**Kick-off: horizontal tee for our 100 x 50 wire mesh cable tray**

Installers who lead data and fibre cables off a straight run now cut and bend tray on site. It is slow and leaves sharp ends. We need a ready-made wire mesh tee: a straight run with one branch at 90 degrees, within 1 degree. Cables are laid in from above.

**Volume and cost.** 5,000 a year. Aim for a factory cost of 6 euros and at most 10,000 euros of tooling.

**What it joins.** Our tray measures 100 mm wide and 50 mm deep inside. It ends in a full U-shaped cross wire of 4 mm, with the lengthwise wires cut flush. Its cross wires are 100 mm apart, and cables on the tee must not span further. Our splice clamp grips the two end wires side by side, one clamp on each wall. It takes wire of 4 to 5 mm and needs 18 mm of clear height. Our brackets hold two lengthwise floor wires 50 mm apart.

**Limits**
- Size: 340 mm along the run, 240 mm across it, 70 mm high.
- Mass: 0.5 kg.
- Opening into the branch: at least 85 mm clear.
- Floor step between run and branch: at most 5 mm.

**Loads.** 25 kg of cable per metre on all legs, with a bracket under each. Once the tee is clamped in, an installer's hand pushing with 100 N anywhere along the top of a wall, outward, inward or down, must leave no set.

**Environment.** Plant rooms and covered car parks, corrosivity C3, 25 years without rust. No edge may cut a cable jacket or a hand.

**Standard.** IEC 61537, with at most 50 milliohms across each splice.

Processes and suppliers are open.

The designer's answer:

**1. What the loads amount to**

The tee has about 0.3 m of run and 0.1 m of branch. Cable load is 25 kg/m x 0.4 m x 9.81 = 98 N, spread over the floor. The harder case is the hand: 100 N at one point on a thin wall. It decides the wire's yield strength and the corners.

**2. Three bays and a one-bay branch**

Cross wires sit 100 mm apart, as on the tray. The run has three bays and is 304 mm long. The branch leaves from the middle bay and has one bay of its own.

- A single-bay run would be shorter, but its end wires would also be the corner uprights. The branch uprights stand right beside them, where the splice clamps must go.
- Four bays would be 404 mm long, over the 340 mm limit.

**3. Single wires, because a tee does not unfold**

The obvious start is a flat mesh panel, trimmed and folded. But at each inner corner the front wall and the branch wall both need the same 50 x 50 mm of the flat panel. Extra wall pieces would have to be welded in anyway, after paying for a trimming die and scrapping mesh. With 10,000 euros for tooling, I cut and bend 21 single wires and weld them in jigs.

There are six U-shaped cross wires, four long wires, four front rails, four branch rails, two branch floor wires and one tongue end wire.

**4. One wire size: 4 mm**

The clamp allows 4 to 5 mm. The tee contains about 3.71 m of wire. At 5 mm that is 3,713 x 19.63 mm² x 0.00785 g/mm³ = 572 g, over the limit before any coating. At 4 mm it is 366 g. One diameter also means one coil and one bender set-up.

The material is low-carbon steel C10C, aluminium-killed and drawn to a yield of at least 450 MPa. Low carbon keeps the welds from hardening. Killed steel resists strain ageing in the bends when they are heated in the zinc bath.

**5. Walls that leave room for the clamp**

Each U wire is 100 mm wide and 50 mm deep inside, like the tray. Two rails run outside each wall, 25 mm apart between centres. That leaves 21 mm of bare upright between them for the 18 mm clamp. The upper rail is flush with the tips of the uprights.

The bends have an inside radius of 2 mm, which keeps the section square almost down to the floor. The outer fibre stretches by about 2/4 = 50 %, so the wire must be ductile and no weld may lie in a bend.

**6. The run's floor stays whole and the branch lies on it**

The two main floor wires and both back rails run through uncut. Only the front rails are missing over the middle bay. The mouth is 96 mm clear between the main uprights.

- Level floors would need the branch floor wires to stop end-on against the front main floor wire. That single row of butt welds would act as a hinge line under the branch.
- Instead, the branch floor wires run on over both main floor wires as a tongue. They are welded at four crossings, in two rows 50 mm apart, which resist droop as a couple.

The price is a branch one wire higher, a 4 mm step against the 5 mm allowed. A short cross wire ties the tongue's tips and supports cables 100 mm in from the branch's inner cross wire.

**7. Two uprights make one corner post**

At each inner corner the main upright has no front rail on it. Pushed inward alone at the top rail's height, it would see 100 N x 50 mm / 6.28 mm³ = 796 MPa at the base, and it would yield.

The branch upright stands 0.5 mm away. Two welds, each 12 mm long, join the pair at the tip and at the lower rail. The front rails pass under the branch rails and butt on the branch upright, and a fillet ties all three. A push across the run then goes lengthwise into the branch rails, and a push along it into the front rails. I estimate 40 MPa in the post, to be tested.

**8. Welds that sink and welds that do not**

Where round wires cross they touch at a point, which suits resistance welding without filler. I ask for 0.8 mm of set-down, a weld about 3.3 mm across and at least 1.5 kN in shear. Run and branch sink alike.

Tongue and corners are MAG welded, which bridges the 0.5 mm gap in the corner posts. These joints do not sink, so the front rails still fit under the branch rails.

**9. Zinc after welding**

In C3 air zinc loses up to about 2.1 micrometres a year. Electroplate of 10 micrometres would last about 5 years. Hot-dip zinc to ISO 1461 averages 70 micrometres: 70 / 2.1 = 33 years. Stainless wire would also last, but the cost aim favours plain steel. Dipping the finished frame covers welds and cut ends, and bare zinc conducts at the clamps.

The frame has no closed hollow. The gap in each corner post is open on both sides, so it can drain. At 0.5 mm it may still hold pickling acid or stay bare inside: a dipped post must be cut open before release, and the gap widened if steel shows.

**How each piece is made**

- **U wires:** straightened from coil, bent twice in one plane and cut on a CNC wire bender. Both bends share one radius.
- **Straight wires:** straightened and cut on the same line. Lengths are 304 mm (long), 98 mm (front rail), 104 mm (branch rail), 204 mm (branch floor) and 54 mm (tongue end).
- **All cut ends:** a 0.3 mm chamfer, to spare jackets and hands.
- **Bought:** wire coil, welding wire and galvanizing. Clamps and brackets are the existing ones.

**Order of assembly**

1. Lay two long wires in the main jig, set four U wires on them and weld.
2. Weld the other two long wires outside the back uprights.
3. In the branch jig, weld two U wires and the tongue end wire onto the branch floor wires, then add the four branch rails.
4. Slide the branch in through the mouth, set it down on the main floor, square it and clamp it.
5. Push the front rails home against the branch uprights and weld them to the end U wires. Length errors then go to the outer ends, where each rail laps 2 mm past the U wire's centre.
6. MAG weld tongue, corner posts and front rail ends.
7. Galvanize, remove zinc spikes and gauge the three ends.

**Check against the brief**

| Target | Verdict |
|---|---|
| Size 340 x 240 x 70 mm | met: 304 x 216 x 62 mm |
| Mass 0.5 kg | met: 366 g steel + 23 g zinc = 0.39 kg |
| Tray section, 100 x 50 mm inside | met at all three ends |
| Cable span 100 mm | met: 100 mm |
| Clamp: 4 to 5 mm wire, 18 mm height | met: 4 mm, 21 mm |
| Bracket wires 50 mm apart | met on all legs |
| Opening 85 mm, cables laid in from above | met: 96 mm, with no wire across the top |
| Step 5 mm | met: 4 mm |
| Branch square within 1 degree | to be tested on the gauge |
| Cable load | to be tested; the two main floor wires alone, over 300 mm, see 98 x 300 / 8 / (2 x 6.28) = 293 MPa |
| Hand load | to be tested, see below |
| 25 years in C3 | met by calculation: 33 years at the mean 70 micrometres, 26 at the 55 that ISO 1461 allows locally; not yet shown inside the corner gaps |
| No sharp edges | chamfers met; zinc spikes to be inspected |
| IEC 61537, 50 milliohms | to be tested |
| 6 euros, 10,000 euros tooling | not costed; served by single wires, one diameter and plain steel; wire, jigs, welding and galvanizing must be priced at 5,000 a year before release |

**Hand load.** Pushed outward in the middle bay, the top back rail sees 100 x 100 / 4 / 6.28 = 398 MPa as a simple span. As part of the frame I estimate 325 MPa. Pushed down a third of the way along a bay, it twists the nearer weld most: 100 x 100 x 4 / 27 / 7.06 mm³ = 210 MPa of shear with both ends held. The 1.5 kN shear requirement does not prove that case, so the welds need a torque requirement too: 1.5 N m without set. An end upright sharing the push evenly with the next tray's upright sees about 400 MPa. A push straight on an inner back upright would give 796 MPa if it stood alone, so the rails must pass on nearly half of it. Their share has to be calculated for the whole frame; if it falls short, the run's two inner U wires must go to 5 mm, which alone would see 100 x 50 / 12.27 = 407 MPa. Welding heat also softens drawn wire locally, so these margins need a test.

**Trade-offs I accept**

- The inner corners are square and do not guide cables. Installers must sweep them across the junction to keep their bend radius.
- The branch bracket must sit 4 mm higher than those of the run.
- An end upright is weaker before it is clamped to its neighbour.

design.py (build123d, millimetres) builds the pieces and their assembly, and ends with product, the parts list, where each made piece names the folder of its shop programs. Its other words: joins: how the copies of a body hold; order: each copy with the way it comes from, and how far; stands: false if it is held, hung or bolted down; mounted: what a wall, door or bench holds; carries: the load of its use; yearly: how many are made in a year; spec: the ratings, loads, sizes and flows of such a product; tools: tool points with their payload.

FILE: design.py
"""Horizontal tee for 100 x 50 wire mesh cable tray: 21 welded steel wires, hot-dip galvanized."""
from build123d import *


WIRE_D = 4
WIDTH = 100             # inside the U wire
DEPTH = 50              # inside the U wire
BEND_R = 4              # on the wire's centre line
PITCH = 100             # from U wire to U wire
MAIN_BAYS = 3
FLOOR_PITCH = 50
RAIL_PITCH = 25
DEBURR = 0.3            # cut ends are broken to spare cable jackets
ZINC_UM = 70            # hot-dip zinc to ISO 1461
STEEL = "cold-heading steel C10C"   # aluminium-killed 1008 mesh wire, drawn to a yield of 450 MPa at least

WIRE_R = WIRE_D / 2
U_SPAN = WIDTH + WIRE_D                 # between the uprights' centres
U_RISE = DEPTH + WIRE_R                 # from the base's centre to the tips
RAIL_OUT = U_SPAN / 2 + WIRE_D          # from a tray's middle to its rails

# Heights of the wires' centres in the main run; the branch lies one wire higher.
FLOOR_Z = WIRE_R
BASE_Z = FLOOR_Z + WIRE_D
RAIL_ZS = [BASE_Z + DEPTH, BASE_Z + DEPTH - RAIL_PITCH]
BRANCH_LIFT = WIRE_D

MAIN_U_XS = [(i - MAIN_BAYS / 2) * PITCH for i in range(MAIN_BAYS + 1)]
MOUTH_Y = -RAIL_OUT                     # the branch's inner U wire stands in line with the front rails
BRANCH_U_YS = [MOUTH_Y, MOUTH_Y - PITCH]
TONGUE_Y = MOUTH_Y + PITCH
SIDES = (-1, 1)

# Cut lengths: wires end flush with the last wire that they cross.
LONG_WIRE_L = MAIN_BAYS * PITCH + WIRE_D
BRANCH_RAIL_L = PITCH + WIRE_D
BRANCH_FLOOR_L = 2 * PITCH + WIRE_D
TONGUE_END_L = FLOOR_PITCH + WIRE_D
FRONT_RAIL_L = (LONG_WIRE_L - U_SPAN - WIRE_D) / 2      # up to the branch upright; both corners are made alike
FRONT_RAIL_X = (LONG_WIRE_L - FRONT_RAIL_L) / 2


def straight_wire(length):
    """A cut length of wire along x, about its middle."""
    with BuildPart() as wire:
        with BuildSketch(Plane.YZ):
            Circle(WIRE_R)
        extrude(amount=length / 2, both=True)
        chamfer(wire.edges().filter_by(GeomType.CIRCLE), DEBURR)
    return wire.part


def make_u_wire():
    """The cross wire, its base along x. At each end of the tee it takes the splice clamps."""
    half = U_SPAN / 2
    with BuildPart() as wire:
        with BuildLine(Plane.XZ):
            FilletPolyline((-half, U_RISE), (-half, 0), (half, 0), (half, U_RISE), radius=BEND_R)
        with BuildSketch(Plane.XY.offset(U_RISE)):
            with Locations((-half, 0)):
                Circle(WIRE_R)
        sweep()
        chamfer(wire.edges().group_by(Axis.Z)[-1], DEBURR)
    return wire.part


def make_long_wire():
    """Floor wire or back rail of the main run."""
    return straight_wire(LONG_WIRE_L)


def make_front_rail():
    """Wall of an end bay; its inner end passes under a branch rail and butts on the branch upright."""
    return straight_wire(FRONT_RAIL_L)


def make_branch_rail():
    """Wall of the branch."""
    return straight_wire(BRANCH_RAIL_L)


def make_branch_floor_wire():
    """Floor of the branch, which runs on over the main floor as a tongue."""
    return straight_wire(BRANCH_FLOOR_L)


def make_tongue_end_wire():
    """Ties the two tips of the tongue."""
    return straight_wire(TONGUE_END_L)


if __name__ == "__main__":
    u_wire = make_u_wire()
    long_wire = make_long_wire()
    front_rail = make_front_rail()
    branch_rail = make_branch_rail()
    branch_floor_wire = make_branch_floor_wire()
    tongue_end_wire = make_tongue_end_wire()
    ALONG_Y = (0, 0, 90)
    assembly = Compound(children=[
        *[Location((x, 0, BASE_Z), ALONG_Y) * u_wire for x in MAIN_U_XS],  # U wire
        *[Location((0, y, BASE_Z + BRANCH_LIFT)) * u_wire for y in BRANCH_U_YS],  # U wire
        *[Location((0, s * FLOOR_PITCH / 2, FLOOR_Z)) * long_wire for s in SIDES],  # Long wire
        *[Location((0, RAIL_OUT, z)) * long_wire for z in RAIL_ZS],  # Long wire
        *[Location((s * FRONT_RAIL_X, -RAIL_OUT, z)) * front_rail for s in SIDES for z in RAIL_ZS],  # Front rail
        *[Location((s * RAIL_OUT, MOUTH_Y - PITCH / 2, z + BRANCH_LIFT), ALONG_Y) * branch_rail for s in SIDES for z in RAIL_ZS],  # Branch rail
        *[Location((s * FLOOR_PITCH / 2, MOUTH_Y, FLOOR_Z + BRANCH_LIFT), ALONG_Y) * branch_floor_wire for s in SIDES],  # Branch floor wire
        Location((0, TONGUE_Y, BASE_Z + BRANCH_LIFT)) * tongue_end_wire,  # Tongue end wire-1
    ])


def copies(piece, *numbers):
    return [f"{piece}-{n}" for n in numbers]


def welds(wires, others):
    return [[a, b, "weld"] for a in wires for b in others]


MAIN_US, BRANCH_US = copies("U wire", 1, 2, 3, 4), copies("U wire", 5, 6)
MAIN_FLOOR, BACK_RAILS = copies("Long wire", 1, 2), copies("Long wire", 3, 4)
FRONT_RAILS, BRANCH_RAILS = copies("Front rail", 1, 2, 3, 4), copies("Branch rail", 1, 2, 3, 4)
BRANCH_FLOOR, TONGUE_END = copies("Branch floor wire", 1, 2), copies("Tongue end wire", 1)
END_US = copies("U wire", 1, 4, 6)      # each is clamped to the end wire of the next tray

product = {
    "name": f"Wire mesh cable tray tee, {WIDTH} x {DEPTH}",
    "yearly": 5000,
    "pieces": {
        name: {"folder": name.lower().replace(" ", "_"), "material": STEEL, "finish": "zinc steel"}
        for name in ("U wire", "Long wire", "Front rail", "Branch rail", "Branch floor wire", "Tongue end wire")
    },
    "joins": [
        # Cross-wire resistance welds: 0.8 set-down, 3.3 across, 1.5 kN in shear at least; the wires are drawn touching
        *welds(MAIN_FLOOR + BACK_RAILS, MAIN_US),
        *welds(FRONT_RAILS[:2], MAIN_US[:1]),
        *welds(FRONT_RAILS[2:], MAIN_US[-1:]),
        *welds(BRANCH_FLOOR, BRANCH_US + TONGUE_END),
        *welds(BRANCH_RAILS, BRANCH_US),
        # The junction is MAG welded throughout: nothing sinks there, so tongue and rails both lie one wire above the main run.
        # Tongue: a 3 mm fillet on each side of its four crossings
        *welds(BRANCH_FLOOR, MAIN_FLOOR),
        # Corner posts: two welds, 12 long, bridge the 0.5 gap between main and branch upright,
        # one at the tip and one at the lower rail; the bends are left unwelded
        *welds(MAIN_US[1:3], BRANCH_US[:1]),
        # Front rails: a 3 mm fillet round the inner end takes in the branch upright and the branch rail
        *welds(FRONT_RAILS, BRANCH_US[:1]),
        *[[front, branch, "weld"] for front, branch in zip(FRONT_RAILS, BRANCH_RAILS)],
    ],
    "order": [
        {"put": MAIN_FLOOR},
        {"put": MAIN_US, "from": [0, 0, 1], "travel": 20},
        {"put": BACK_RAILS, "from": [0, 1, 0], "travel": 20},
        {"group": "branch", "steps": [
            {"put": BRANCH_FLOOR},
            {"put": BRANCH_US + TONGUE_END, "from": [0, 0, 1], "travel": 20},
            {"put": BRANCH_RAILS[:2], "from": [-1, 0, 0], "travel": 20},
            {"put": BRANCH_RAILS[2:], "from": [1, 0, 0], "travel": 20},
        ]},
        # The branch slides in through the mouth, up to the main uprights, and is set down on the main floor.
        {"put": ["@branch"], "path": [[0, 0, 5], [0, -120, 0]]},
        # The front rails go on last, pushed home against the branch, so that errors of cut and jig go to their outer ends.
        {"put": FRONT_RAILS[:2], "from": [-1, -1, 0], "travel": 20},
        {"put": FRONT_RAILS[2:], "from": [1, -1, 0], "travel": 20},
    ],
    "stands": False,
    "mounted": END_US,      # held by the splice clamps; on site a bracket under each leg shares the load
    "carries": [{"on": MAIN_US[1:3] + BRANCH_US[:1] + BRANCH_FLOOR, "newtons": 100}],    # 25 kg of cable a metre over 0.4 m of tray
    "spec": {
        "size": [LONG_WIRE_L, 2 * RAIL_OUT + PITCH + WIRE_D, BASE_Z + BRANCH_LIFT + U_RISE],
        "grams": 390,   # with its zinc
        "loads": [
            *[{"on": BACK_RAILS[0], "newtons": 100, "way": way, "at": [0, RAIL_OUT, RAIL_ZS[0]]}
              for way in ([0, 0, -1], [0, 1, 0])],      # an installer's hand on the top rail
            {"on": MAIN_US[2], "newtons": 100, "way": [0, 1, 0], "at": [MAIN_U_XS[2], -U_SPAN / 2, RAIL_ZS[0]]},    # and on a corner post
        ],
        "mates": [],
        "swap": {"pull": [0, 0, 1], "grip": BACK_RAILS[0], "tools": True},    # once the splice clamps are undone
    },
}
